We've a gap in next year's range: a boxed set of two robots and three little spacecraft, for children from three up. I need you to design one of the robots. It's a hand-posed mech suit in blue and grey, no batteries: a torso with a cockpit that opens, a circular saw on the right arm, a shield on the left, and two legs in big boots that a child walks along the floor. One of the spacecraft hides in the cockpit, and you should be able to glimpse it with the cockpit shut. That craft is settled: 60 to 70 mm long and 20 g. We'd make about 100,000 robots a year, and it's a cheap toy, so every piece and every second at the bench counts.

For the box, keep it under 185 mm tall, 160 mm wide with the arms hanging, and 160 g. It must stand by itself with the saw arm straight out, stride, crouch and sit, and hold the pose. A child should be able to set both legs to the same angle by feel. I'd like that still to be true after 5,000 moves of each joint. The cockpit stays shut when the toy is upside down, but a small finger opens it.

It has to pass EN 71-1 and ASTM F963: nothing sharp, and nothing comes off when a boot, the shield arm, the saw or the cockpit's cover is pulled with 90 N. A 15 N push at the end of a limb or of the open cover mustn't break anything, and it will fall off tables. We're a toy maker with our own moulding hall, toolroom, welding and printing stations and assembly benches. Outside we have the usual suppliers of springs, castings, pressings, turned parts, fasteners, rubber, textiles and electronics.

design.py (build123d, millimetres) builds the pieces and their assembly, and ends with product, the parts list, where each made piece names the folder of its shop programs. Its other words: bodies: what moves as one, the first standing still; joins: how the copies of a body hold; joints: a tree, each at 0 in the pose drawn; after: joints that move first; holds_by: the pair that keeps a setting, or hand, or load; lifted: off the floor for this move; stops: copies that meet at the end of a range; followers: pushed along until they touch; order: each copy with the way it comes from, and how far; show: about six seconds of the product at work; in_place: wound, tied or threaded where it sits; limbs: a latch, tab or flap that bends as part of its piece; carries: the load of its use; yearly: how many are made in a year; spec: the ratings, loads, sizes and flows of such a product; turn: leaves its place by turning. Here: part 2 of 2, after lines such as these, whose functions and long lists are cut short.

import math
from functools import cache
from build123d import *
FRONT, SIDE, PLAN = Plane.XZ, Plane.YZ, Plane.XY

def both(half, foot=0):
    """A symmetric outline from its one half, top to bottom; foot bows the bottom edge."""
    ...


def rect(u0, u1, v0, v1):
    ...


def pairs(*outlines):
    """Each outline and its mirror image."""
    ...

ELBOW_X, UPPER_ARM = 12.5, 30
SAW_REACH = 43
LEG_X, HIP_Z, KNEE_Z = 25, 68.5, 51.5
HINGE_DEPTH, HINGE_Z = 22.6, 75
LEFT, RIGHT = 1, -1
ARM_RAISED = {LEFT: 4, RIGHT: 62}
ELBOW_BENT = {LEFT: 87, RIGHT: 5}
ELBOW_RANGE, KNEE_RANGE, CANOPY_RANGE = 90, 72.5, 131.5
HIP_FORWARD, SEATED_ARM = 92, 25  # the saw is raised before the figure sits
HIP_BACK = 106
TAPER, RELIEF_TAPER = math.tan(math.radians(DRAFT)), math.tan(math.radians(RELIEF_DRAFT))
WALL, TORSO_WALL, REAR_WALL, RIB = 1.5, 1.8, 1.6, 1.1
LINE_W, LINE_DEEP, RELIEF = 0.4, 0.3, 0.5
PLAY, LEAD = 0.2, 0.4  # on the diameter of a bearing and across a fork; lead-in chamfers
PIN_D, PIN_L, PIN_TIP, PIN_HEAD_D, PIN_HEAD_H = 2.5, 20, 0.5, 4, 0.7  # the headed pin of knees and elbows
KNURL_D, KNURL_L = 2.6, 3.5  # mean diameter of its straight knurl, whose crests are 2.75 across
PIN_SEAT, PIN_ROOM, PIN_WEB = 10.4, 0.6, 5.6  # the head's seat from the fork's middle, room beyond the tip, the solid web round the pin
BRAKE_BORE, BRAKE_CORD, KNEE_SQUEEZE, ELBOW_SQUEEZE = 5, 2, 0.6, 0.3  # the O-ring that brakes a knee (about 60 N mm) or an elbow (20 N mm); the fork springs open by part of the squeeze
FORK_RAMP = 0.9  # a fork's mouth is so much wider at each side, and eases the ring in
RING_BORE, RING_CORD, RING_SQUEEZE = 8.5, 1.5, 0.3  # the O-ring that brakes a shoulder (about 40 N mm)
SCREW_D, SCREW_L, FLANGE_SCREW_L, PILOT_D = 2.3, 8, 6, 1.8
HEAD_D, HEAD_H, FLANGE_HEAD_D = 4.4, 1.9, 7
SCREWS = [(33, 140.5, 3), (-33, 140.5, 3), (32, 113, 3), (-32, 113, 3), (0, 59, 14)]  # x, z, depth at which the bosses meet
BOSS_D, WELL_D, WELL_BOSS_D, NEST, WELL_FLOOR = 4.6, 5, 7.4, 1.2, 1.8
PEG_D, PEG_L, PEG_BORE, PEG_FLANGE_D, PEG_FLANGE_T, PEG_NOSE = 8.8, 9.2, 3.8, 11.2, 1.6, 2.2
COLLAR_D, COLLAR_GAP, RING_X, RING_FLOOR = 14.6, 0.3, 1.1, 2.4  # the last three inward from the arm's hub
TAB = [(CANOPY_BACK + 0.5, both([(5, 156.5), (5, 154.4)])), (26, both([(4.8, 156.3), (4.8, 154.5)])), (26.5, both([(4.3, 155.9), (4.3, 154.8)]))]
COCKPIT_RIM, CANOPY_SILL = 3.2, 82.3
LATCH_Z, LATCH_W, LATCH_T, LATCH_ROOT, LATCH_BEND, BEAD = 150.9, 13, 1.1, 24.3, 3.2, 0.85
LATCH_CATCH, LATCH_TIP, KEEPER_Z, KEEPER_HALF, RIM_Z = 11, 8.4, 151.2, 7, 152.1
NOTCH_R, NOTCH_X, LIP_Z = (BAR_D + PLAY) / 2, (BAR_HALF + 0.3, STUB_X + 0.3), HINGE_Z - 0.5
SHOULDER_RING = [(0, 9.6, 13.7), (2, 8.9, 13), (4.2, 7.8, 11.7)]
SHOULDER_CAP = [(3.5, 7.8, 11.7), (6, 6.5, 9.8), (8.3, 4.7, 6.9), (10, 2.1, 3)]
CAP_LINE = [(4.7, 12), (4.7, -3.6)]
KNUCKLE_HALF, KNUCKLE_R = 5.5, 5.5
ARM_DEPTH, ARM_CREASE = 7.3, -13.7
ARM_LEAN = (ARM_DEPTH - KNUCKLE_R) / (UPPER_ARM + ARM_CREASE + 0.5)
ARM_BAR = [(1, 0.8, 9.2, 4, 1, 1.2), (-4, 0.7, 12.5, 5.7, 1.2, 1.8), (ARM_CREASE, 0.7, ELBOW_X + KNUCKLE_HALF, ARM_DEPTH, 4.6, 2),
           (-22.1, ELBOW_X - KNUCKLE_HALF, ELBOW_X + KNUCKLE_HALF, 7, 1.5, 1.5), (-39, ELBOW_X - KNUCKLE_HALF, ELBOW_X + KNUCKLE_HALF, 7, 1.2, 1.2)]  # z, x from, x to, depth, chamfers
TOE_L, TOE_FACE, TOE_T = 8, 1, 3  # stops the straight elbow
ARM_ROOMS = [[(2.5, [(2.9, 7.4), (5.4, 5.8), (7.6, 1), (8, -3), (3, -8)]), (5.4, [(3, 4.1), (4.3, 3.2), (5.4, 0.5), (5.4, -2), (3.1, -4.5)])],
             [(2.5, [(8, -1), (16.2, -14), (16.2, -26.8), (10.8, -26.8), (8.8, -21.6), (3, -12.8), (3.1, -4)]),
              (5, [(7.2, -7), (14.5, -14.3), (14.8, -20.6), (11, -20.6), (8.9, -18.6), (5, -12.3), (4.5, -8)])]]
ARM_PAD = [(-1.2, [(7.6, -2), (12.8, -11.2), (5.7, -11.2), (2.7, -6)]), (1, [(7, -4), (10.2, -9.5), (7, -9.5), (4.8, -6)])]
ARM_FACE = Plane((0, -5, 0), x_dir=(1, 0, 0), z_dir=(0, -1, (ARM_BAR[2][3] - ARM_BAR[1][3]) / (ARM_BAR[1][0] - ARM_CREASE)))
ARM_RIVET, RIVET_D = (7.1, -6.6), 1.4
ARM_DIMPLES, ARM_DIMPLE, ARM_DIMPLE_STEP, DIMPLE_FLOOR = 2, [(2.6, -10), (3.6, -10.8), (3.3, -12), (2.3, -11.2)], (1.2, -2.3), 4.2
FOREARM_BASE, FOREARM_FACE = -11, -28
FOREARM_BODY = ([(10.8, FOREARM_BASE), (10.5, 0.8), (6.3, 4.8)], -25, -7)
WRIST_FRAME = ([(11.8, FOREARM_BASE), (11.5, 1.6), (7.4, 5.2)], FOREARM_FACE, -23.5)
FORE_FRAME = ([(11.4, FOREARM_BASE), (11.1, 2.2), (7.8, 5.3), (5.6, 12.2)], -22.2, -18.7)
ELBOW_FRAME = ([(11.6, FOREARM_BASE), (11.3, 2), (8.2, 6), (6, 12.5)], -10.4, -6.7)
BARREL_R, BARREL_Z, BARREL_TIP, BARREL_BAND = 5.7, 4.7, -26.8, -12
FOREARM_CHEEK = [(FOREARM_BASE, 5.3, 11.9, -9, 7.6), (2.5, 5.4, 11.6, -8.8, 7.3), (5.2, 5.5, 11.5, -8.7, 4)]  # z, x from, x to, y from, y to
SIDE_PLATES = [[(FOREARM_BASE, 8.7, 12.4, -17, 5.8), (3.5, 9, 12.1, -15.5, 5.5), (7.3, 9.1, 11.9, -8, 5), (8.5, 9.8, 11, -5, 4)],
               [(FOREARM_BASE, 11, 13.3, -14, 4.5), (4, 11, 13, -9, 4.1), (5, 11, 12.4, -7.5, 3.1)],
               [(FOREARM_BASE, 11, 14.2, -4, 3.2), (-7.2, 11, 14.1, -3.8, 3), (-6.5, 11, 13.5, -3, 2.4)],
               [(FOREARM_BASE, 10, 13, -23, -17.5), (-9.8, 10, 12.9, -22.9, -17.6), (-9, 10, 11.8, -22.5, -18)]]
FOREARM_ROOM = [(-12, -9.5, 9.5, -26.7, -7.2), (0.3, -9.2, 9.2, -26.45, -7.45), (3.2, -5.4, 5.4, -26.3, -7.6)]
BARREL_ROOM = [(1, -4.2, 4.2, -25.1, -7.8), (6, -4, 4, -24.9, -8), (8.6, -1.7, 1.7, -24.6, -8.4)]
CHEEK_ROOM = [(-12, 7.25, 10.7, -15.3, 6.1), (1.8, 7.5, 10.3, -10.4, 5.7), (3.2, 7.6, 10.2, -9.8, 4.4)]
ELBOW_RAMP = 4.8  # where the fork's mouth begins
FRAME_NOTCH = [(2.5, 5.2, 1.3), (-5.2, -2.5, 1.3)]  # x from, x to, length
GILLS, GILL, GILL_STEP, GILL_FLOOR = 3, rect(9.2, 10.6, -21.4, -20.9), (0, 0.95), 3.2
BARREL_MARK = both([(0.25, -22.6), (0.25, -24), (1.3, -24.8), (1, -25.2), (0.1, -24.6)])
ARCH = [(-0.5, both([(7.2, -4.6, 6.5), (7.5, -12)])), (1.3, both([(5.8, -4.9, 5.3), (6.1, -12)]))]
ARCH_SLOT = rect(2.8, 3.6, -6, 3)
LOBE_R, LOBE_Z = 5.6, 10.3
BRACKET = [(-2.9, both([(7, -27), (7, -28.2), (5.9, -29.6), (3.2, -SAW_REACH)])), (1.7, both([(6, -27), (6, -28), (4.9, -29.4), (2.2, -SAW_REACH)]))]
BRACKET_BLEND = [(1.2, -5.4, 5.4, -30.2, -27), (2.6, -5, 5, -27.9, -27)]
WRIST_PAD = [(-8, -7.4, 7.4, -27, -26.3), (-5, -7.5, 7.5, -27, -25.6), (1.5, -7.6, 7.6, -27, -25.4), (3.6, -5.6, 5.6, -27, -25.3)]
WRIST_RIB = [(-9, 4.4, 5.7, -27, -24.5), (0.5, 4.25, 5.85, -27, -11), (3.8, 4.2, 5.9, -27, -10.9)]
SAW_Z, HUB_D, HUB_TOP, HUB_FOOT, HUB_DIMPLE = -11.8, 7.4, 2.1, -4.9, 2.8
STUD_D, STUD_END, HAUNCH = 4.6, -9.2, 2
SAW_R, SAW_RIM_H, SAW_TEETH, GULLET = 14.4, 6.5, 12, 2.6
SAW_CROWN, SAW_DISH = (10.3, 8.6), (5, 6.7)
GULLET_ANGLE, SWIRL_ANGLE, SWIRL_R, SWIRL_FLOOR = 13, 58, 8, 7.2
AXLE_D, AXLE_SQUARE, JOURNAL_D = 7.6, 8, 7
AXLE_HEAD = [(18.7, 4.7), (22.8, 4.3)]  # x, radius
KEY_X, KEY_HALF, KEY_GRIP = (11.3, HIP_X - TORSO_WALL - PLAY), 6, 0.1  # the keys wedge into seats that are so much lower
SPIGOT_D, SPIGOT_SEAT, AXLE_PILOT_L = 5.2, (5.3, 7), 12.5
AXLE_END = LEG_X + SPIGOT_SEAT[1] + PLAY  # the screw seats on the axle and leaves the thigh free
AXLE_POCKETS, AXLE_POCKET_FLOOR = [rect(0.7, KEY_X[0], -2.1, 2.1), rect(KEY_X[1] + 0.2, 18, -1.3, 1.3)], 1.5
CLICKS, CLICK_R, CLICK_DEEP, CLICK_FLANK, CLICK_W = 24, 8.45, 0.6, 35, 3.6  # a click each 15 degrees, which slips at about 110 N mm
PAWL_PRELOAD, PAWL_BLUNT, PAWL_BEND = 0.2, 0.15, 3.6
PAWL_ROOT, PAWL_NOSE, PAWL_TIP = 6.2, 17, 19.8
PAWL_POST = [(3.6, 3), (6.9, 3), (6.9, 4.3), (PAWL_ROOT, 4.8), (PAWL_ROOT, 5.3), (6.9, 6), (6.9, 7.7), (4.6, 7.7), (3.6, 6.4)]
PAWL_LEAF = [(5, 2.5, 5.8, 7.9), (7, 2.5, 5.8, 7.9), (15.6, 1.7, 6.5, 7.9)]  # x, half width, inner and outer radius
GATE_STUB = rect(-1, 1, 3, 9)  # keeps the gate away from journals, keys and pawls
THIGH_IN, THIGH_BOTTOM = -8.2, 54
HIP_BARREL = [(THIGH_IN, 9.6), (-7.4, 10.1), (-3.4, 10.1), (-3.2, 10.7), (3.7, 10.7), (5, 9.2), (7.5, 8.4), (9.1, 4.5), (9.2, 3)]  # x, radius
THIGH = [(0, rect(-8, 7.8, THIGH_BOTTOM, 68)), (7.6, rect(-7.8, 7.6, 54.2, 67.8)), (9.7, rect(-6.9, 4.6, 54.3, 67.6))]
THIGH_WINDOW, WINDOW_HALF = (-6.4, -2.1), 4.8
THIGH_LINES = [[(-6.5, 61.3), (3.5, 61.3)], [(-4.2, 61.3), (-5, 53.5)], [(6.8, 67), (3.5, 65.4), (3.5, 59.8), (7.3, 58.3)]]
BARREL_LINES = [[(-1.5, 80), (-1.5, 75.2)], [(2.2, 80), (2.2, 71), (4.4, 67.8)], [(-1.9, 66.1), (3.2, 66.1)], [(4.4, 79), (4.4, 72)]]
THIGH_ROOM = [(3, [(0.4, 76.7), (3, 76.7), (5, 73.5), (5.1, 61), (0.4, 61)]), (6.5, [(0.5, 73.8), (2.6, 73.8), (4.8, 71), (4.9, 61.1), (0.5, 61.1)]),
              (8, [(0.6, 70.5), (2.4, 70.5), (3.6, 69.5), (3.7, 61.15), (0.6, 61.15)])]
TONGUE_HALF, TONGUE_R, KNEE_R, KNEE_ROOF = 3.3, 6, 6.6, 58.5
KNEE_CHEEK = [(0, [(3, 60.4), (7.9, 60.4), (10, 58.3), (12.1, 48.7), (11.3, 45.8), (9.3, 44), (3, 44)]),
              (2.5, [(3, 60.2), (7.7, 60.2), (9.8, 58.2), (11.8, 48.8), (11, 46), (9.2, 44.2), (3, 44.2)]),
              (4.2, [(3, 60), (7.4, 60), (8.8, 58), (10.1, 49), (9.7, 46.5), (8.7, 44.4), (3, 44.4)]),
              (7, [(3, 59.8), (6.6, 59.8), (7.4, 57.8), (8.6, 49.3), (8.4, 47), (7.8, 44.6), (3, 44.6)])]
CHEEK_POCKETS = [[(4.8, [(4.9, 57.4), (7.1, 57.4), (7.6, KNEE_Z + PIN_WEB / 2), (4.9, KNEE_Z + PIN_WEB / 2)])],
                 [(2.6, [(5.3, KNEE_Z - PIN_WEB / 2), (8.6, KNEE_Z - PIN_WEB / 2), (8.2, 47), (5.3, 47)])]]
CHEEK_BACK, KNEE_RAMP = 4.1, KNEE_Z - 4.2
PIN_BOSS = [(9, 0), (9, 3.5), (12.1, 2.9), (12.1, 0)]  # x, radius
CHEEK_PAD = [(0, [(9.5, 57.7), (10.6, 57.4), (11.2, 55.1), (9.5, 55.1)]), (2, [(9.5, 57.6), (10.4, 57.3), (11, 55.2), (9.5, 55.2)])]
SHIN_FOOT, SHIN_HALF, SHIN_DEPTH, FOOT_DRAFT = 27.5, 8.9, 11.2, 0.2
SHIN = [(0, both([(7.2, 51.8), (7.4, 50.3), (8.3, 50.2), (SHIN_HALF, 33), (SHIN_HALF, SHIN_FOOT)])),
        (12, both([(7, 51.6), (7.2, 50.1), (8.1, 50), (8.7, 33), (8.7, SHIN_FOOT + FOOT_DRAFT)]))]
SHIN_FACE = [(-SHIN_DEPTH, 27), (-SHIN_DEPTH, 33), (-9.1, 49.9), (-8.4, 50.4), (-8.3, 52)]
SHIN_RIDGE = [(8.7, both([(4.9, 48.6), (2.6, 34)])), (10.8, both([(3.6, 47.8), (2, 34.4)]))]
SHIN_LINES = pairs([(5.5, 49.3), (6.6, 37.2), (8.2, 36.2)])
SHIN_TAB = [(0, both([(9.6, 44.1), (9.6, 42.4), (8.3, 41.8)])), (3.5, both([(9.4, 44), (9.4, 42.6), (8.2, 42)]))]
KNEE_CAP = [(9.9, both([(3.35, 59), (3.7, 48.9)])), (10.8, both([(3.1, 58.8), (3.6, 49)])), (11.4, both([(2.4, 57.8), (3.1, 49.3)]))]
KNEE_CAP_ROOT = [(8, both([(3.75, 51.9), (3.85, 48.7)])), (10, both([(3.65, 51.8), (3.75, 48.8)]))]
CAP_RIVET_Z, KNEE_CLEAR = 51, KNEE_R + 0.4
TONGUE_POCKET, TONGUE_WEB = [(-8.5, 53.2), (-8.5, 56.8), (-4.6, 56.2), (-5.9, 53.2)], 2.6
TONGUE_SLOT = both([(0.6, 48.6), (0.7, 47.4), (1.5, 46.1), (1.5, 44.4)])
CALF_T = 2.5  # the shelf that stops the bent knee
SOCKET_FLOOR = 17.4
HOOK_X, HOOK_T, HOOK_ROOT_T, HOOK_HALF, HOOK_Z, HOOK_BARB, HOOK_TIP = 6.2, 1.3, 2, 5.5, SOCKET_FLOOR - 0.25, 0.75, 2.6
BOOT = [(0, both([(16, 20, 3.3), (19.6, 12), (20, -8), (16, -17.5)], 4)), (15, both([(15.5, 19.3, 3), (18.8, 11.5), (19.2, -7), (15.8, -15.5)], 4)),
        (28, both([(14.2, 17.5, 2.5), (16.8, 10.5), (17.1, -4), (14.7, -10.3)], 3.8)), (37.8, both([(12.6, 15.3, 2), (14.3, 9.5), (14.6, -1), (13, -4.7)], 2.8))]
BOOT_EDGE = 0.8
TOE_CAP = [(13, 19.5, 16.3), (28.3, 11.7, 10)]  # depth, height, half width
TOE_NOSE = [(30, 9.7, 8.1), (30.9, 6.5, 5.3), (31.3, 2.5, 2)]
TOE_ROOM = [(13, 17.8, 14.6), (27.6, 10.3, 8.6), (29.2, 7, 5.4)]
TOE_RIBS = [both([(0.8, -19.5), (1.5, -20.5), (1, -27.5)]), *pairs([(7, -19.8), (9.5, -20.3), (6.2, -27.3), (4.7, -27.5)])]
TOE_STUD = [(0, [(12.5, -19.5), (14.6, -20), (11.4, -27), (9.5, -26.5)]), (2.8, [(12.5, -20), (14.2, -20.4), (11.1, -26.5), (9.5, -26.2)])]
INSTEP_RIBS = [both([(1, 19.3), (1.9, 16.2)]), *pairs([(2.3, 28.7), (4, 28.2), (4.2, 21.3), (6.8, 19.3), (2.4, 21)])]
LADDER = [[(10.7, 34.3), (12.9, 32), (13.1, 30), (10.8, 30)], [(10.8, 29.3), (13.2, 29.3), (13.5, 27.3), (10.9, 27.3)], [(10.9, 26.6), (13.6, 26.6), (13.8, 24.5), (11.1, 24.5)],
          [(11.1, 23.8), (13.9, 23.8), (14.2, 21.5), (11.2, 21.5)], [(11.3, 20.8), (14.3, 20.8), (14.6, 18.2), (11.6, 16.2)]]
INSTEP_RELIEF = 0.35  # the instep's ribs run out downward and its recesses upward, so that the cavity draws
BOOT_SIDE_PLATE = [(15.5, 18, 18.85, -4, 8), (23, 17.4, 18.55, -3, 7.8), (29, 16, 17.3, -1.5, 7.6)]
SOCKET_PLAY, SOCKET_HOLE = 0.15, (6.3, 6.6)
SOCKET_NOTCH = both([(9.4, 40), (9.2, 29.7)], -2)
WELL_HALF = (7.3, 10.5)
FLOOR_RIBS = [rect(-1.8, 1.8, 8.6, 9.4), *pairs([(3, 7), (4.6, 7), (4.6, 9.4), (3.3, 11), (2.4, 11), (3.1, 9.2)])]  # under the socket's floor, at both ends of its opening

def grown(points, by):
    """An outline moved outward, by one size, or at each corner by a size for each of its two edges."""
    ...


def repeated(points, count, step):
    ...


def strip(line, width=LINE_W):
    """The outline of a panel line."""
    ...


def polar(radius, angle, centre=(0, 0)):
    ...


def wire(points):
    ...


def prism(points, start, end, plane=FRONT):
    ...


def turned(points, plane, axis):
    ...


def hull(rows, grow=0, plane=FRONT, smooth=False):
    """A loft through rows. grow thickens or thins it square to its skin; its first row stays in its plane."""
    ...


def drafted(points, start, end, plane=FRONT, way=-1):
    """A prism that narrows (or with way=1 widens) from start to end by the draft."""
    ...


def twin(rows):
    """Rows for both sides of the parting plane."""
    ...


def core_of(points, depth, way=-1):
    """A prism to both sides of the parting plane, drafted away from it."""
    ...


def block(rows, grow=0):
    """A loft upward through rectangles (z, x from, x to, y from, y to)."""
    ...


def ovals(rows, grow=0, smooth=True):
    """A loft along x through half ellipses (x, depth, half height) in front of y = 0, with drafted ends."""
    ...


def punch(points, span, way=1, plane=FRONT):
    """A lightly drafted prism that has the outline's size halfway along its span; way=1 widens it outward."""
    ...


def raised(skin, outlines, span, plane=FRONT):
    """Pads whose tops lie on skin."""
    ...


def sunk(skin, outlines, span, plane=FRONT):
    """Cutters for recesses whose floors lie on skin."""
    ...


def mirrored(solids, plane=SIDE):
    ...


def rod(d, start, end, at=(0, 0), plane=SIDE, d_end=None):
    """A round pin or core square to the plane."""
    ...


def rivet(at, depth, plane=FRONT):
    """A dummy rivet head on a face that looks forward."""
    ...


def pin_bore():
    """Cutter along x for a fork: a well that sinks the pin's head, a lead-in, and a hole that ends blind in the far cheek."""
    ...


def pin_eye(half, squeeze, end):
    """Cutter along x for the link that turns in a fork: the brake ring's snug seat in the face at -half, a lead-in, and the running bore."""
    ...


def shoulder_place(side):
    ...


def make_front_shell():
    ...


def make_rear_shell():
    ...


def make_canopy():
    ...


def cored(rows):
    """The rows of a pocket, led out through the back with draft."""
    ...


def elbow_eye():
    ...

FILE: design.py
@cache
def make_left_upper_arm():
    sections = []
    for z, x0, x1, depth, inner, outer in ARM_BAR:
        half = [(x0 + 0.15, depth - inner), (x0 + 0.15 + inner, depth), (x1 - 0.15 - outer, depth), (x1 - 0.15, depth - outer)]
        sections.append((z, [(x0, 0), *half, (x1, 0), *((x, -y) for x, y in half[::-1])]))
    elbow, toe = -UPPER_ARM, -UPPER_ARM - TOE_L
    profile = [(-KNUCKLE_R - ARM_LEAN * (5 - elbow), 5), (-KNUCKLE_R, elbow), (-TOE_FACE, elbow - KNUCKLE_R + 0.1, 1.25), (-TOE_FACE, toe), (TOE_T - TOE_FACE, toe),
               (TOE_T - TOE_FACE, elbow - KNUCKLE_R + 0.2), (KNUCKLE_R, elbow, 1.1), (KNUCKLE_R + ARM_LEAN * (5 - elbow), 5)]
    hub, peg, flange, neck = COLLAR_D / 2, PEG_D / 2, PEG_FLANGE_D / 2, -PEG_L - PLAY / 2
    end = neck - PEG_FLANGE_T - PEG_NOSE
    with BuildPart() as arm:
        add(hull(sections[::-1], plane=PLAN))
        add(prism(profile, -5, 25, SIDE), mode=Mode.INTERSECT)
        add(mirrored([ovals(SHOULDER_RING)], FRONT))
        add(mirrored([ovals(SHOULDER_CAP)], FRONT))
        add(sunk(ovals(SHOULDER_CAP, -LINE_DEEP), [strip(CAP_LINE)], (1, 9)), mode=Mode.SUBTRACT)
        add([hull(ARM_PAD, plane=ARM_FACE), rivet(ARM_RIVET, ARM_PAD[1][0], ARM_FACE)])
        add([prism(points, DIMPLE_FLOOR + 0.4 * k, 12) for k, points in enumerate(repeated(ARM_DIMPLE, ARM_DIMPLES, ARM_DIMPLE_STEP))], mode=Mode.SUBTRACT)

        # Flanged shoulder peg; the O-ring is pushed on over its tapered nose
        with BuildSketch(FRONT):
            add(Face(wire([(1, 0), (1, hub), (0.02, hub), (-0.02, peg + 0.5), (-0.55, peg, -0.14), (neck, peg), (neck - 0.03, flange - 0.3), (neck - 0.3, flange),
                           (neck - PEG_FLANGE_T, flange), (end, RING_BORE / 2 - 0.2), (end, 0)])))
        revolve(axis=Axis.X)

        # Cored from behind, with one cross rib
        rib = drafted(rect(-5, 25, ARM_CREASE - RIB, ARM_CREASE), -8, 9, way=1)
        add([hull(cored(rows)) - rib for rows in ARM_ROOMS], mode=Mode.SUBTRACT)
        add([rod(PEG_BORE + 0.3, end, 0.3, d_end=PEG_BORE), elbow_eye()], mode=Mode.SUBTRACT)
    return arm.part


def make_right_upper_arm():
    with BuildPart() as arm:
        add(make_left_upper_arm())
        mirror(about=SIDE, mode=Mode.REPLACE)
    return arm.part


def frame(profile, front, back, bevel=0.6, back_taper=TAPER):
    """One of the forearm's cross frames, with draft and bevelled front edges."""
    (wide, below), (narrow, top) = profile[-2:]
    rows = [(z, half, front - (top - z) * TAPER, back + (top - z) * back_taper) for half, z in profile[:-1]]
    rows += [(top - bevel, narrow + bevel * (wide - narrow) / (top - below), front, back + bevel * back_taper), (top, narrow, front + bevel, back)]
    return hull([(z, both([(half, y1), (half, y0 + bevel), (half - bevel, y0)])) for z, half, y0, y1 in rows], plane=PLAN)


def elbow_slot(wider=0):
    """The room between the forearm's cheeks, narrowest at the cross wall's lower edge."""
    half = KNUCKLE_HALF + PLAY / 2 + wider
    return both([(half + 0.2, TOE_FACE + 12), (half, TOE_FACE), (half + 0.2, FOREARM_BASE - 1)])


def elbow_fork():
    """That room with the ramps at its mouth."""
    back = FOREARM_CHEEK[0][-1]
    return hull([(2 * -back + ELBOW_RAMP, elbow_slot(2 * FORK_RAMP)), (-ELBOW_RAMP, elbow_slot()), (12, elbow_slot())])


def cheek_rooms(grow=0):
    """Each cheek is cored from below, but for a web round the pin."""
    half = PIN_WEB / 2 - grow
    web = prism([(-half - 0.1, 6), (-half, 0), (half, 0, half), (half + 0.1, 6)], 0, 15, SIDE)
    return mirrored([(block(CHEEK_ROOM, grow) - web).solid()])


def elbow_bore(side):
    """The pin goes in from the torso's side."""
    return pin_bore().rotate(Axis.Z, 90 - 90 * side)


@cache
def forearm():
    """What both forearms share."""
    with BuildPart() as arm:
        add(frame(*FOREARM_BODY))
        add([frame(*WRIST_FRAME, bevel=1.2), frame(*FORE_FRAME), frame(*ELBOW_FRAME, back_taper=0.02 + ARM_LEAN)])
        barrel = turned([(BARREL_TIP, 0), (BARREL_TIP + 0.2, BARREL_R - 1.2), (BARREL_TIP + 1.3, BARREL_R),
                         (BARREL_BAND, BARREL_R), (BARREL_BAND + 0.2, BARREL_R + RELIEF), (-9, BARREL_R + RELIEF), (-9, 0)], SIDE, Axis.Y)
        add(Pos(Z=BARREL_Z) * barrel)
        add(mirrored([block(FOREARM_CHEEK)]))
        for rows in SIDE_PLATES:
            add(mirrored([block(rows)]))

        # Notches and panel lines in the frames' tops, and gills on their shoulders
        for profile, front, back in (FORE_FRAME, ELBOW_FRAME):
            lines = [[(-7, back - 1.2), (7, back - 1.2)], [(0, front - 1), (0, front + 1.4)]]
            add([prism(strip(line), profile[-1][1] - LINE_DEEP, 20, PLAN) for line in lines], mode=Mode.SUBTRACT)
            add([prism(rect(x0, x1, front - 1, front + length), profile[-1][1] - RELIEF - 0.2, 20, PLAN) for x0, x1, length in FRAME_NOTCH], mode=Mode.SUBTRACT)
        add([prism(points, GILL_FLOOR, 9, PLAN) for points in pairs(*repeated(GILL, GILLS, GILL_STEP))], mode=Mode.SUBTRACT)
        add(prism(BARREL_MARK, BARREL_Z + BARREL_R - LINE_DEEP - 0.1, 12, PLAN), mode=Mode.SUBTRACT)

        # Open below; the cross wall in front of the knuckle stops the elbow both ways
        add([block(FOREARM_ROOM), block(BARREL_ROOM), *cheek_rooms()], mode=Mode.SUBTRACT)
        slot = prism([(-9, -12), (-9, TOE_FACE), (-KNUCKLE_R - 0.05 - ARM_LEAN * TOE_FACE, TOE_FACE), (-KNUCKLE_R - 0.05 - ARM_LEAN * 13, 13), (12, 13), (12, -12)], -9, 9, SIDE)
        add(slot & elbow_fork(), mode=Mode.SUBTRACT)
    return arm.part


def make_shield_forearm():
    face = Plane((0, FOREARM_FACE, 0), x_dir=(1, 0, 0), z_dir=(0, -1, TAPER))
    front, back = FORE_FRAME[1] + 0.9, FORE_FRAME[2] - 0.2
    with BuildPart() as arm:
        add(forearm())
        add(hull(ARCH, plane=face) & prism(rect(-9, 9, -40, FOREARM_FACE + 1), FOREARM_BASE, 9, PLAN))
        add([prism(points, ARCH[1][0] - RELIEF, 3, face) for points in pairs(ARCH_SLOT)], mode=Mode.SUBTRACT)
        lobe = turned([(front - 0.1, 0), (front, LOBE_R - 0.5), (front + 0.5, LOBE_R), (back, LOBE_R), (back + 0.1, 0)], SIDE, Axis.Y)
        add(Pos(Z=LOBE_Z) * lobe & prism(rect(-9, 9, -40, 0), LOBE_Z + 1, 20, PLAN))
        add(elbow_bore(LEFT), mode=Mode.SUBTRACT)
    return arm.part


def saw_recess(start=40):
    """A shallow recess under the bracket, drafted toward the open side."""
    under, half = BRACKET[0][0], BRACKET[0][1][0][0]
    return block([(FOREARM_BASE - 1, -half - 0.2, half + 0.2, -start, FOREARM_FACE + 0.15), (under, -half, half, 0.3 - start, FOREARM_FACE)])


def make_saw_forearm():
    hub, stud, under = HUB_D / 2, STUD_D / 2, BRACKET[0][0]
    spindle = [(0, HUB_TOP), (hub - 0.9, HUB_TOP), (hub - 0.1, HUB_TOP - 0.8), (hub, under), (hub - 0.1, HUB_FOOT), (stud, HUB_FOOT), (stud - 0.04, STUD_END), (0, STUD_END)]
    with BuildPart() as arm:
        add(forearm())
        add(saw_recess(), mode=Mode.SUBTRACT)
        add([hull(BRACKET, plane=PLAN), block(BRACKET_BLEND)])
        add(block([(under - HAUNCH, -6, 6, FOREARM_FACE + 0.1, FOREARM_FACE + 1), (under, -5.7, 5.7, FOREARM_FACE - HAUNCH, FOREARM_FACE + 1)]))

        # A thicker wrist wall and two ribs lead the bracket's load into the roof
        add([block(WRIST_PAD), *mirrored([block(WRIST_RIB)])])
        add(elbow_bore(RIGHT), mode=Mode.SUBTRACT)
        add(prism(strip([(0, BRACKET_BLEND[0][3] - 0.2), (0, hub + 1 - SAW_REACH)]), BRACKET[1][0] - LINE_DEEP, 3, PLAN), mode=Mode.SUBTRACT)
        with Locations((0, -SAW_REACH)):
            add(turned(spindle, FRONT, Axis.Z))
        with BuildSketch(PLAN.offset(HUB_TOP)), Locations((0, -SAW_REACH)):
            RegularPolygon(HUB_DIMPLE / 2, 6)
        extrude(amount=-RELIEF, mode=Mode.SUBTRACT)
        add(rod(PILOT_D, STUD_END, STUD_END + FLANGE_SCREW_L + 1.5, (0, -SAW_REACH), PLAN), mode=Mode.SUBTRACT)
    return arm.part


def saw_room():
    """The hollow under the wheel as (radius, z)."""
    sleeve = STUD_END - SAW_Z + PLAY
    return [(0, -1), (10.4, -1), (10.2, SWIRL_FLOOR - 1.3), (8, SWIRL_FLOOR - 1.3), (4, SAW_DISH[1] - WALL), (3.9, sleeve), (0, sleeve)]


def make_saw_wheel():
    gullet = [polar(SAW_R + 1, -4), polar(SAW_R - GULLET, GULLET_ANGLE - 1), polar(SAW_R - GULLET + 0.5, GULLET_ANGLE + 3),
              polar(SAW_R - 0.7, GULLET_ANGLE + 1), polar(SAW_R + 0.1, GULLET_ANGLE + 3.5), polar(SAW_R + 1, GULLET_ANGLE + 3.5)]  # the tooth's point is blunted
    swirl = [polar(SAW_R - 0.5, -3), (*polar(SWIRL_R, SWIRL_ANGLE - 7), -0.7), polar(SWIRL_R, SWIRL_ANGLE), (*polar(SAW_R - 0.5, GULLET_ANGLE), 0.6)]
    with BuildPart() as wheel:
        with BuildSketch(FRONT):
            add(Face(wire([(0, 0), (SAW_R, 0), (SAW_R - 0.2, SAW_RIM_H), (SAW_R - 1.8, SAW_CROWN[1] - 0.7), SAW_CROWN, SAW_DISH, (0, SAW_DISH[1])])))
        revolve(axis=Axis.Z)
        with PolarLocations(0, SAW_TEETH, start_angle=180 / SAW_TEETH - GULLET_ANGLE / 2):
            add(drafted(gullet, 0, 10, PLAN, way=1), mode=Mode.SUBTRACT)
            add(prism(swirl, SWIRL_FLOOR, 10, PLAN), mode=Mode.SUBTRACT)
        add([turned(saw_room(), FRONT, Axis.Z), rod(STUD_D + 0.3, 0, 10, plane=PLAN)], mode=Mode.SUBTRACT)
    return wheel.part


# ---- Legs
def axle_pockets(grow=0):
    """Cored from behind."""
    return [drafted(grown(points, grow), AXLE_POCKET_FLOOR + grow, -5, way=1) for points in pairs(*AXLE_POCKETS)]


def pawl():
    """A leaf on a post, with a ridge at its end. It is drawn as moulded, and so stands into the thigh's teeth by its preload."""
    slope = math.tan(math.radians(CLICK_FLANK))
    _, half, inner, _ = PAWL_LEAF[-1]
    ridge = CLICK_R + PAWL_PRELOAD - PAWL_BLUNT
    rows = [(x, both([(wide / 3, outer), (wide, outer - 0.1), (wide, under + 0.05)])) for x, wide, under, outer in PAWL_LEAF]
    for x, top in ((PAWL_NOSE, ridge), (PAWL_TIP - 0.8, ridge), (PAWL_TIP, ridge - CLICK_DEEP)):
        rows.append((x, both([(PAWL_BLUNT / slope, top), (half, top + PAWL_BLUNT - half * slope), (half, inner + 0.05)])))
    return [hull(rows, plane=SIDE), core_of(PAWL_POST, PAWL_LEAF[0][1] + 0.1)]


def make_hip_axle():
    """Keyed in the shells, round in the thighs. Each end has a tapered head that the thigh runs against, two pawls and the pilot of the screw that keeps the leg on."""
    half, shank = AXLE_SQUARE / 2, LEG_X + THIGH_IN - PLAY
    r, journal, spigot, neck, end = AXLE_D / 2, JOURNAL_D / 2, SPIGOT_D / 2, LEG_X + SPIGOT_SEAT[0] - 1, AXLE_END
    (back, _), (face, _) = AXLE_HEAD
    with BuildPart() as axle:
        with BuildSketch(FRONT):
            add(Face(wire([(shank - 1, 0), (shank - 1, r), (back - 0.1, r), *AXLE_HEAD, (face + 0.02, journal), (neck - 2.5, journal), (neck, spigot),
                           (end - 0.3, spigot), (end, spigot - 0.3), (end, 0)])))
        revolve(axis=Axis.X)
        add([rod(PILOT_D - 0.2, end - AXLE_PILOT_L, end, d_end=PILOT_D + 0.1), rod(PILOT_D, end - LEAD, end, d_end=SCREW_D + PLAY)], mode=Mode.SUBTRACT)
        add(core_of(rect(*KEY_X, -half, half), KEY_HALF))
        add(mirrored(pawl(), PLAN))
        mirror(about=SIDE)
        add([core_of(rect(-shank, shank, -half, half), half), core_of(GATE_STUB, 1.5)])
        add(axle_pockets(), mode=Mode.SUBTRACT)
    return axle.part


def thigh_window():
    """The opening in front of the axle's head."""
    half, (inner, outer) = WINDOW_HALF, THIGH_WINDOW
    return Pos(Z=HIP_Z) * drafted([(inner, half), (outer - 0.15, half - 0.4), (outer - 0.15, 0.4 - half), (inner, -half)], 3, 12, way=1)

def thigh_rooms():
    """Cored from behind."""
    return [cored(THIGH_ROOM), *(cored([(level, pairs(points)[k]) for level, points in rows]) for rows in CHEEK_POCKETS for k in (0, 1))]


def hip_barrel(grow=0):
    profile = [(THIGH_IN, 0), *((x, r + grow) for x, r in HIP_BARREL), (HIP_BARREL[-1][0], 0)]
    return Pos(Z=HIP_Z) * turned(profile, FRONT, Axis.X)


def hip_bores():
    """Cutters from the inner side for the click teeth, the head's room and the journal's bearing, and from the outer side for the spigot's bearing and the screw's well."""
    hip, bore, spigot, well = Pos(Z=HIP_Z), (JOURNAL_D + PLAY) / 2, (SPIGOT_D + PLAY) / 2, FLANGE_HEAD_D / 2 + PLAY
    land, wall, mouth = CLICK_R - CLICK_DEEP, THIGH_WINDOW[1], THIGH_IN - 0.3
    spread = math.degrees(CLICK_DEEP / math.tan(math.radians(CLICK_FLANK)) / land)
    teeth = [polar(radius, 90 + 360 * k / CLICKS + turn) for k in range(CLICKS) for radius, turn in ((land, -spread), (CLICK_R, 0), (land, spread))]
    inner = turned([(mouth, 0), (mouth, land + LEAD + 0.3), (THIGH_IN + LEAD + 0.1, land - 0.1), (wall, land - 0.2), (wall, bore + 0.3), (wall + 0.3, bore), (1, bore), (1, 0)], FRONT, Axis.X)
    outer = turned([(4, 0), (4, spigot), (SPIGOT_SEAT[1], spigot), (SPIGOT_SEAT[1], well), (10, well + 0.1), (10, 0)], FRONT, Axis.X)
    return [hip * (inner + prism(teeth, mouth, THIGH_IN + CLICK_W, SIDE)), hip * outer]


def knee_bore():
    """The pin goes in from the inner side."""
    return Pos(Z=KNEE_Z) * pin_bore()


@cache
def make_left_thigh():
    with BuildPart() as thigh:
        add(hip_barrel())
        add(hull(twin(THIGH)))
        add(sunk(hull(THIGH, -LINE_DEEP), map(strip, THIGH_LINES), (7, 11)), mode=Mode.SUBTRACT)
        add(sunk(hip_barrel(-LINE_DEEP), map(strip, BARREL_LINES), (2, 11)), mode=Mode.SUBTRACT)

        # The knee's fork
        cheek = hull(twin(KNEE_CHEEK)) & prism([(-KNEE_R + 0.3, 62), (-KNEE_R, KNEE_Z), (KNEE_R, KNEE_Z, KNEE_R), (KNEE_R - 0.3, 62)], 0, 15, SIDE)
        add(mirrored(cheek.solids()))
        add(mirrored([Pos(Z=KNEE_Z) * turned(PIN_BOSS, FRONT, Axis.X), hull(twin(CHEEK_PAD))]))
        mouth = [(TONGUE_HALF, KNEE_RAMP), (TONGUE_HALF + 2 * FORK_RAMP, 2 * (KNEE_Z - KNEE_R) - KNEE_RAMP)]
        add(core_of(both([(TONGUE_HALF, KNEE_ROOF), *mouth]), 12, way=1), mode=Mode.SUBTRACT)
        add(drafted(rect(-15, 15, 40, KNEE_ROOF - 0.3), -CHEEK_BACK, -12, way=1), mode=Mode.SUBTRACT)

        add([*(hull(rows) for rows in thigh_rooms()), thigh_window()], mode=Mode.SUBTRACT)
        add([*hip_bores(), knee_bore()], mode=Mode.SUBTRACT)
    return thigh.part


def make_right_thigh():
    with BuildPart() as thigh:
        add(make_left_thigh())
        mirror(about=SIDE, mode=Mode.REPLACE)
    return thigh.part


def shin_rooms():
    """Cored from behind."""
    shelf = KNEE_Z - KNEE_CLEAR - CALF_T
    rib, foot = RIB / 2 + 0.35, SHIN_FOOT + 1.9
    side = [(rib, foot), (SHIN_HALF - 1.7, foot), (SHIN_HALF - 2.1, shelf), (rib, shelf)]
    floor = [(rib + 0.05, foot + 0.05), (SHIN_HALF - 1.75, foot + 0.05), (SHIN_HALF - 1.9, 33), (rib + 0.05, 33)]
    return [cored([(8.3, TONGUE_SLOT)]), *(cored([(8.3, mouth), (SHIN_DEPTH - 1.7, end)]) for mouth, end in zip(pairs(side), pairs(floor)))]


def tongue_rooms():
    """Cutters for the eye and a pocket, alike from both sides, so that the shin serves either leg."""
    return mirrored([Pos(Z=KNEE_Z) * pin_eye(TONGUE_HALF - PLAY / 2, KNEE_SQUEEZE, 0), drafted(TONGUE_POCKET, -TONGUE_HALF - 0.2, -TONGUE_WEB / 2, SIDE)])


def make_shin():
    clear = KNEE_CLEAR
    floor = KNEE_Z - clear
    profile = [*SHIN_FACE, (-clear, 52), (-clear, KNEE_Z), (0, floor, -0.29 * clear), (9.6, floor - 0.2), (SHIN_DEPTH, 33), (SHIN_DEPTH, 27)]
    tongue = [(-8.8, floor - 1), (-8.8, 50), (-10.2, 50), (-10.2, KNEE_ROOF + 0.2), (0, KNEE_Z + TONGUE_R), (TONGUE_R, KNEE_Z, 0.29 * TONGUE_R), (TONGUE_R + 0.2, floor - 1)]
    hook = [(HOOK_X - HOOK_ROOT_T, SHIN_FOOT + 1), (HOOK_X, SHIN_FOOT + 1), (HOOK_X, HOOK_Z), (HOOK_X + HOOK_BARB, HOOK_Z), (HOOK_X + HOOK_BARB, HOOK_Z - 0.5),
            (HOOK_X - 0.4, HOOK_Z - HOOK_TIP), (HOOK_X - HOOK_T, HOOK_Z - HOOK_TIP)]
    with BuildPart() as shin:
        add(hull(twin(SHIN)))
        add(prism(profile, -12, 12, SIDE), mode=Mode.INTERSECT)
        add(sunk(prism(grown(profile, -LINE_DEEP), -12, 12, SIDE), map(strip, SHIN_LINES), (8.5, 12)), mode=Mode.SUBTRACT)
        add([hull(SHIN_RIDGE), hull(twin(SHIN_TAB))])

        # The tongue's top meets the fork's roof when the knee is straight; the calf meets the thigh when it is bent
        add(prism(tongue, PLAY / 2 - TONGUE_HALF, TONGUE_HALF - PLAY / 2, SIDE))
        add([hull(KNEE_CAP), hull(KNEE_CAP_ROOT), rivet((0, CAP_RIVET_Z), KNEE_CAP[-1][0])])
        add([prism(strip([(0, CAP_RIVET_Z + 1), (0, 57.5)]), KNEE_CAP[-1][0] - LINE_DEEP, 13), prism(strip([(0, 33), (0, 44)]), SHIN_RIDGE[1][0] - LINE_DEEP, 13)], mode=Mode.SUBTRACT)

        add(mirrored([hull(twin([(0, hook), (HOOK_HALF, grown(hook, -0.06))]))]))
        add([*(hull(rows) for rows in shin_rooms()), *tongue_rooms()], mode=Mode.SUBTRACT)
    return shin.part


def toe(rows, grow=0):
    return ovals(rows, grow, smooth=False).moved(Plane((0, 0, 0), x_dir=(0, -1, 0), z_dir=(1, 0, 0)).location)


def on_instep(skin, points, way):
    """The room of a rib (way=-1) or a recess (way=1) that is drawn from the front: it lies plumb above or below its outline on skin, and so has no undercut."""
    hits = [min((hit[0] for hit in skin.find_intersection_points(Axis((x, 0, z), (0, 1, 0)))), key=lambda p: p.Y) for x, z, *_ in points]
    low, high = min(p.Z for p in hits) - 1, max(p.Z for p in hits) + 1
    return (punch([(p.X, p.Y) for p in hits], (low, high), way, PLAN) & prism(grown(points, 0.1), 0, 25)).solid()


def boot_socket():
    """Rows of the pocket for the shin, and of the well for its hooks below."""
    pocket = rect(-SHIN_HALF - SOCKET_PLAY, SHIN_HALF + SOCKET_PLAY, -SHIN_DEPTH - SOCKET_PLAY, SHIN_DEPTH + SOCKET_PLAY)
    well = rect(-WELL_HALF[0], WELL_HALF[0], -WELL_HALF[1], WELL_HALF[1])
    return [[(SHIN_FOOT, pocket), (40, grown(pocket, 0.2))], [(SOCKET_FLOOR + WALL, well), (SHIN_FOOT + 1, grown(well, 0.2))]]


def make_boot():
    skin = hull(BOOT, plane=PLAN, smooth=True)
    with BuildPart() as room:
        add([hull(BOOT, -WALL, PLAN, smooth=True), toe(TOE_ROOM)])
        for (low, foot), (high, head) in boot_socket():
            add(hull([(low - WALL, grown(foot, WALL - 0.1)), (high, grown(head, WALL))], plane=PLAN), mode=Mode.SUBTRACT)
        add(drafted(rect(-SHIN_HALF, SHIN_HALF, -16, -SHIN_DEPTH), SHIN_FOOT - WALL, 31, PLAN, way=1), mode=Mode.SUBTRACT)
    with BuildPart() as boot:
        add(skin)
        chamfer(boot.faces().sort_by(Axis.Z)[-1].edges(), BOOT_EDGE)
        add(toe(TOE_CAP + TOE_NOSE))
        add(raised(toe(TOE_CAP, RELIEF), TOE_RIBS, (6, 19), PLAN))
        add(mirrored([hull(TOE_STUD, plane=PLAN), block(BOOT_SIDE_PLATE)]))
        proud, deep = (hull(BOOT, grow, PLAN, smooth=True) for grow in (INSTEP_RELIEF, -LINE_DEEP))
        add([on_instep(skin, points, -1) & proud for points in INSTEP_RIBS])
        add(mirrored([(on_instep(skin, points, 1) - deep).solid() for points in LADDER]), mode=Mode.SUBTRACT)
        add(room.part, mode=Mode.SUBTRACT)
        add(mirrored([prism(points, SOCKET_FLOOR - RELIEF, SOCKET_FLOOR + 0.3, PLAN) for points in FLOOR_RIBS], FRONT))
        pocket, well = (hull(rows, plane=PLAN) for rows in boot_socket())
        seat = prism([(-12, SHIN_FOOT + FOOT_DRAFT), (0, SHIN_FOOT), (12, SHIN_FOOT + FOOT_DRAFT), (12, 41), (-12, 41)], -12, 12, SIDE)  # follows the draft of the shin's foot
        add([pocket & seat, well], mode=Mode.SUBTRACT)
        add(prism(SOCKET_NOTCH, SHIN_DEPTH, 16), mode=Mode.SUBTRACT)
        with BuildSketch(PLAN.offset(HOOK_Z)):
            Rectangle(2 * SOCKET_HOLE[0], 2 * SOCKET_HOLE[1])
        extrude(amount=WALL + 1, mode=Mode.SUBTRACT)
    return boot.part


# ---- Bought parts
def make_screw(length=SCREW_L, head_d=HEAD_D):
    r, head = SCREW_D / 2, HEAD_D / 2
    with BuildPart() as screw:
        with BuildSketch(FRONT):
            add(Face(wire([(0, -length), (0.25, -length), (r, 0.8 * SCREW_D - length), (r, 0), (head, 0), (head, 1.1), (1.45, HEAD_H), (0, HEAD_H)])))
        revolve(axis=Axis.Z)
        Cylinder(head_d / 2, 0.5, align=(Align.CENTER, Align.CENTER, Align.MIN))
        with BuildSketch(PLAN.offset(HEAD_H)):
            Rectangle(2.2, 0.5)
            Rectangle(0.5, 2.2)
        extrude(amount=-1, mode=Mode.SUBTRACT)
    return screw.part


def make_flange_screw():
    return make_screw(FLANGE_SCREW_L, FLANGE_HEAD_D)


def make_pin():
    """Along x from under its head. The knurl is drawn at its mean diameter"""
    r, head, knurl = PIN_D / 2, PIN_HEAD_D / 2, KNURL_D / 2
    with BuildPart() as pin:
        with BuildSketch(FRONT):
            add(Face(wire([(-PIN_HEAD_H, 0), (-PIN_HEAD_H, head - 0.3), (0.3 - PIN_HEAD_H, head), (0, head), (0, knurl), (KNURL_L, knurl), (KNURL_L + 0.3, r),
                           (PIN_L - 2 * PIN_TIP, r), (PIN_L, r - PIN_TIP), (PIN_L, 0)])))
        revolve(axis=Axis.X)
    return pin.part


def make_ring(bore=RING_BORE, cord=RING_CORD):
    with BuildPart() as ring:
        Torus((bore + cord) / 2, cord / 2)
    return ring.part


def make_hinge_ring():
    return make_ring(BRAKE_BORE, BRAKE_CORD)


# ---- Places; each brake ring pushes its knuckle or tongue against the fork's outer cheek
ARM = {side: shoulder_place(side) * Rot(X=-ARM_RAISED[side]) for side in (LEFT, RIGHT)}
FOREARM = {side: ARM[side] * Pos(side * (ELBOW_X - PLAY / 2), 0, -UPPER_ARM) * Rot(X=90 - ELBOW_BENT[side]) for side in (LEFT, RIGHT)}
SAW = FOREARM[RIGHT] * Pos(0, -SAW_REACH, SAW_Z)
LEG = {side: Pos(X=side * LEG_X) for side in (LEFT, RIGHT)}
FOOT = {side: LEG[side] * Pos(X=side * PLAY / 2) for side in (LEFT, RIGHT)}
OUTWARD = {LEFT: Location(), RIGHT: Rot(Y=180)}
HIP = {side: Pos(Z=HIP_Z) * OUTWARD[side] for side in (LEFT, RIGHT)}
FORKS = [*((LEG[side] * Pos(Z=KNEE_Z) * OUTWARD[side], TONGUE_HALF, KNEE_SQUEEZE) for side in (LEFT, RIGHT)),
         *((FOREARM[side] * OUTWARD[side], KNUCKLE_HALF + PLAY / 2, ELBOW_SQUEEZE) for side in (LEFT, RIGHT))]  # place, half the gap, the ring's squeeze

if __name__ == "__main__":
    shin, boot, pin, ring, hinge_ring, screw, flange_screw = make_shin(), make_boot(), make_pin(), make_ring(), make_hinge_ring(), make_screw(), make_flange_screw()
    assembly = Compound(children=[
        Location() * make_front_shell(),  # Front shell-1
        Location() * make_rear_shell(),  # Rear shell-1
        Location() * make_canopy(),  # Canopy-1
        ARM[LEFT] * make_left_upper_arm(),  # Left upper arm-1
        ARM[RIGHT] * make_right_upper_arm(),  # Right upper arm-1
        FOREARM[LEFT] * make_shield_forearm(),  # Shield forearm-1
        FOREARM[RIGHT] * make_saw_forearm(),  # Saw forearm-1
        SAW * make_saw_wheel(),  # Saw wheel-1
        Pos(Z=HIP_Z) * make_hip_axle(),  # Hip axle-1
        LEG[LEFT] * make_left_thigh(),  # Left thigh-1
        LEG[RIGHT] * make_right_thigh(),  # Right thigh-1
        *[FOOT[side] * shin for side in (LEFT, RIGHT)],  # Shin
        *[FOOT[side] * boot for side in (LEFT, RIGHT)],  # Boot
        *[place * Pos(X=-PIN_SEAT) * pin for place, _, _ in FORKS],  # Hinge pin
        *[place * Pos(X=(BRAKE_CORD - squeeze) / 2 - half) * Rot(Y=90) * hinge_ring for place, half, squeeze in FORKS],  # Hinge ring
        *[Pos(x, WELL_FLOOR - depth, z) * Rot(X=-90) * screw for x, z, depth in SCREWS],  # Torso screw
        *[ARM[side] * Pos(X=-side * RING_X) * Rot(Y=90) * ring for side in (LEFT, RIGHT)],  # Shoulder ring
        *[HIP[side] * Pos(X=AXLE_END) * Rot(Y=90) * flange_screw for side in (LEFT, RIGHT)],  # Flange screw
        SAW * Pos(Z=STUD_END - SAW_Z) * Rot(X=180) * flange_screw,  # Flange screw-3
    ])


def point(place, *local):
    return list((place * Pos(*local)).position) if local else list(place.position)


def way(place, *local):
    return list((place * Pos(*local)).position - place.position)


def corners(one, other):
    return [list(map(min, one, other)), list(map(max, one, other))]


def moulded(folder, finish, material="ABS"):
    return {"folder": folder, "material": material, "finish": finish}


CHILD_PUSH, CHILD_PULL = 15, 90  # newtons: at a limb's end, and along it as in the toy standard's tension test
BLUE, GREY = "#2cb9fb plastic", "#c9ccd3 plastic"
SIDES = [("left", LEFT, 1, "Shield forearm-1"), ("right", RIGHT, 2, "Saw forearm-1")]

PAWLS = [(f"{name} {level} pawl", f"{name.title()} thigh-1", side, up) for name, side, _, _ in SIDES for level, up in (("upper", 1), ("lower", -1))]

# The toy is unpowered: no supply, board or cable. A child's hand moves each joint; the hips click, and rubber rings brake shoulders, elbows and knees.
product = {
    "name": "Toy mech suit with saw arm",
    "yearly": 100000,
    "pieces": {
        "Front shell": moulded("front_shell", BLUE),
        "Rear shell": moulded("rear_shell", BLUE),
        "Canopy": moulded("canopy", GREY),
        "Left upper arm": moulded("left_upper_arm", GREY),
        "Right upper arm": moulded("right_upper_arm", GREY),
        "Shield forearm": moulded("shield_forearm", BLUE),
        "Saw forearm": moulded("saw_forearm", BLUE),
        "Saw wheel": moulded("saw_wheel", BLUE),
        "Hip axle": moulded("hip_axle", "#3a444e plastic", "acetal (POM)"),
        "Left thigh": moulded("left_thigh", GREY),
        "Right thigh": moulded("right_thigh", GREY),
        "Shin": moulded("shin", GREY),
        "Boot": moulded("boot", BLUE),
        "Hinge pin": {"bought": f"knurled hinge pin {PIN_D} x {PIN_L}, flat head", "material": "steel", "finish": "zinc steel", "grams": 0.8},
        "Hinge ring": {"bought": f"ORING {BRAKE_BORE}x{BRAKE_CORD}"},  # EPDM, 70 Shore A, with damping grease
        "Shoulder ring": {"bought": f"ORING {RING_BORE}x{RING_CORD}"},  # EPDM, 70 Shore A, with damping grease
        "Torso screw": {"bought": f"TAPPING {SCREW_D}x{SCREW_L}"},
        "Flange screw": {"bought": f"flange-head tapping screw {SCREW_D} x {FLANGE_SCREW_L}", "material": "steel", "finish": "zinc steel", "grams": 0.4,
                         "threads": [{"male": True, "d": SCREW_D, "pitch": -1, "from": [0, 0, 0], "to": [0, 0, -FLANGE_SCREW_L]}]},
    },
    "bodies": {
        "torso": ["Front shell-1", "Rear shell-1", "Hip axle-1", "Flange screw-1", "Flange screw-2"],
        "canopy": ["Canopy-1"],
        **{f"{name} upper arm": [f"{name.title()} upper arm-1", f"Shoulder ring-{k}", f"Hinge ring-{k + 2}"] for name, _, k, _ in SIDES},
        "left forearm": ["Shield forearm-1", "Hinge pin-3"],
        "right forearm": ["Saw forearm-1", "Hinge pin-4", "Flange screw-3"],
        "saw": ["Saw wheel-1"],
        **{f"{name} thigh": [f"{name.title()} thigh-1", f"Hinge pin-{k}"] for name, _, k, _ in SIDES},
        **{f"{name} shin": [f"Shin-{k}", f"Boot-{k}", f"Hinge ring-{k}"] for name, _, k, _ in SIDES},
    },
    "joins": [["Hip axle-1", shell, "press"] for shell in ("Front shell-1", "Rear shell-1")] + [join for name, _, k, fore in SIDES for join in (
        [f"Shin-{k}", f"Boot-{k}", "snap"],
        [f"Hinge pin-{k}", f"{name.title()} thigh-1", "press"],
        [f"Hinge pin-{k + 2}", fore, "press"])],
    "joints": [
        {"name": "canopy", "type": "hinge", "on": "torso", "moves": "canopy", "at": [0, -HINGE_DEPTH, HINGE_Z], "axis": [1, 0, 0], "range": [0, CANOPY_RANGE],
         "after": {"latch": LATCH_BEND}, "holds_by": ["Canopy-1", "Front shell-1"]},
        *[joint for name, side, k, fore in SIDES for joint in (
            {"name": f"{name} shoulder", "type": "hinge", "on": "torso", "moves": f"{name} upper arm", "at": point(ARM[side]), "axis": way(ARM[side], -1, 0, 0),
             "holds_by": [f"Shoulder ring-{k}", "Front shell-1"]},
            {"name": f"{name} elbow", "type": "hinge", "on": f"{name} upper arm", "moves": f"{name} forearm", "at": point(FOREARM[side]), "axis": way(ARM[side], -1, 0, 0),
             "range": [-ELBOW_BENT[side], ELBOW_RANGE - ELBOW_BENT[side]], "holds_by": [f"Hinge ring-{k + 2}", fore]},
            {"name": f"{name} hip", "type": "hinge", "on": "torso", "moves": f"{name} thigh", "at": [side * LEG_X, 0, HIP_Z], "axis": [-1, 0, 0],
             "range": [-HIP_BACK, HIP_FORWARD], "after": {"right shoulder": SEATED_ARM} if side == RIGHT else {}, "lifted": True, "holds_by": [f"{name} upper pawl", f"{name.title()} thigh-1"]},
            {"name": f"{name} knee", "type": "hinge", "on": f"{name} thigh", "moves": f"{name} shin", "at": [side * LEG_X, 0, KNEE_Z], "axis": [1, 0, 0],
             "range": [0, KNEE_RANGE], "lifted": True, "holds_by": [f"Hinge ring-{k}", f"{name.title()} thigh-1"]})],
        {"name": "saw", "type": "hinge", "on": "right forearm", "moves": "saw", "at": point(SAW, 0, 0, 5), "axis": way(SAW, 0, 0, 1)},
    ],
    "stops": [{"joint": "canopy", "at": CANOPY_RANGE, "between": ["Canopy-1", "Front shell-1"]},
              *[{"joint": f"{name} knee", "at": end, "between": [f"Shin-{k}", f"{name.title()} thigh-1"]} for name, _, k, _ in SIDES for end in (0, KNEE_RANGE)]],
    "limbs": [{"name": "latch", "of": "Canopy-1", "box": [[-LATCH_W / 2 - 0.5, -LATCH_ROOT, LATCH_Z - LATCH_T - 0.5], [LATCH_W / 2 + 0.5, 1 - LATCH_TIP, LATCH_Z + BEAD + 0.2]],
               "at": [0, -LATCH_ROOT, LATCH_Z - LATCH_T / 2], "axis": [-1, 0, 0], "range": [0, LATCH_BEND]},
              *[{"name": name, "of": "Hip axle-1", "box": corners((side * (PAWL_ROOT + 0.1), -3, up * 5.2), (side * (PAWL_TIP + 0.5), 3, up * 9)),
                 "at": [side * PAWL_ROOT, 0, HIP_Z + up * 7], "axis": [0, side * up, 0], "range": [0, PAWL_BEND]} for name, _, side, up in PAWLS]],
    "followers": [{"joint": name, "between": [name, thigh], "toward": -1} for name, thigh, _, _ in PAWLS],
    "order": [
        {"put": ["Front shell-1"]},
        {"put": ["Canopy-1"], "turn": {"at": [0, -HINGE_DEPTH, HINGE_Z], "axis": [1, 0, 0], "angle": 90}, "path": [[0, 0, LIP_Z + NOTCH_R - HINGE_Z], [0, -20, 0]]},
        {"group": "saw arm", "steps": [{"put": ["Saw forearm-1"]}, {"put": ["Saw wheel-1"], "from": way(SAW, 0, 0, -1), "travel": 15},
                                       {"put": ["Flange screw-3"], "from": way(SAW, 0, 0, -1), "travel": 15}]},
        *[step for name, side, k, fore in SIDES for step in (
            {"group": f"{name} arm", "steps": [{"put": [f"{name.title()} upper arm-1"]},
                                              {"put": [f"Shoulder ring-{k}"], "in_place": "opened"},  # the peg's nose spreads the ring as it is pushed on
                                              {"put": [f"Hinge ring-{k + 2}"], "from": way(ARM[side], -side, 0, 0), "travel": 10},
                                              {"put": [fore if side == LEFT else "@saw arm"], "from": way(FOREARM[side], 0, -1, 0), "travel": 25},
                                              {"put": [f"Hinge pin-{k + 2}"], "from": way(ARM[side], -side, 0, 0), "travel": 30}]},
            {"put": [f"@{name} arm"], "path": [way(shoulder_place(side), 0, 8, 0), [side * 40, 0, 0]]})],
        {"put": ["Hip axle-1"], "from": [0, 1, 0], "travel": 30},
        {"put": ["Rear shell-1"], "from": [0, 1, 0], "travel": 45},
        {"put": [f"Torso screw-{k + 1}" for k in range(len(SCREWS))], "from": [0, 1, 0], "travel": 40},
        *[step for name, side, k, _ in SIDES for step in (
            {"group": f"{name} leg", "steps": [{"put": [f"Shin-{k}"]}, {"put": [f"Hinge ring-{k}"], "from": [-side, 0, 0], "travel": 10},
                                              {"put": [f"{name.title()} thigh-1"], "from": [0, 0, 1], "travel": 20},
                                              {"put": [f"Hinge pin-{k}"], "from": [-side, 0, 0], "travel": 30}, {"put": [f"Boot-{k}"], "from": [0, 0, -1], "travel": 30}]},
            {"put": [f"@{name} leg"], "from": [side, 0, 0], "travel": 20},
            {"put": [f"Flange screw-{k}"], "from": [side, 0, 0], "travel": 15})],
    ],
    "show": [
        {"move": {"left hip": 30, "left knee": 30, "right hip": -15, "left shoulder": -25, "right shoulder": 15}, "seconds": 0.9},
        {"move": {"left hip": -15, "left knee": 0, "right hip": 30, "right knee": 30, "left shoulder": 40, "right shoulder": -25}, "seconds": 0.9},
        {"move": {"left hip": 0, "right hip": 0, "right knee": 0, "right shoulder": 45, "right elbow": 50, "left shoulder": 70, "left elbow": -60}, "seconds": 0.9},
        {"move": {"saw": 720, "right elbow": 0}, "seconds": 1},
        {"move": {"latch": LATCH_BEND}, "seconds": 0.2},
        {"move": {"canopy": CANOPY_RANGE}, "seconds": 1},
        {"move": {"canopy": 0}, "seconds": 0.8},
        {"move": {"latch": 0, "right shoulder": 0, "left shoulder": 0, "left elbow": 0}, "seconds": 0.7},
    ],
    "carries": [{"on": ["Front shell-1", "Rear shell-1"], "newtons": 0.2}],  # one toy spacecraft in the cockpit
    "spec": {"size": [140, None, 165], "grams": 120,
             "loads": [{"joint": joint, "newtons": CHILD_PUSH} for joint in ("canopy", "right elbow", "left hip", "left knee")]
             + [{"on": copy, "newtons": CHILD_PULL, "way": [0, 0, -1]} for copy in ("Boot-1", "Shield forearm-1")]
             + [{"on": "Saw wheel-1", "newtons": CHILD_PULL, "way": way(FOREARM[RIGHT], 0, -1, 0), "at": point(SAW, 0, 0, 5)},  # the arm swings into line with the pull
                {"on": "Canopy-1", "newtons": CHILD_PULL, "way": [0, -1, 0], "at": [0, -HINGE_DEPTH, CANOPY_SILL]},
                {"on": "Canopy-1", "newtons": CHILD_PUSH, "way": [1, 0, 0], "at": [0, -TAB[1][0], TAB[1][1][0][1]]}]},
}
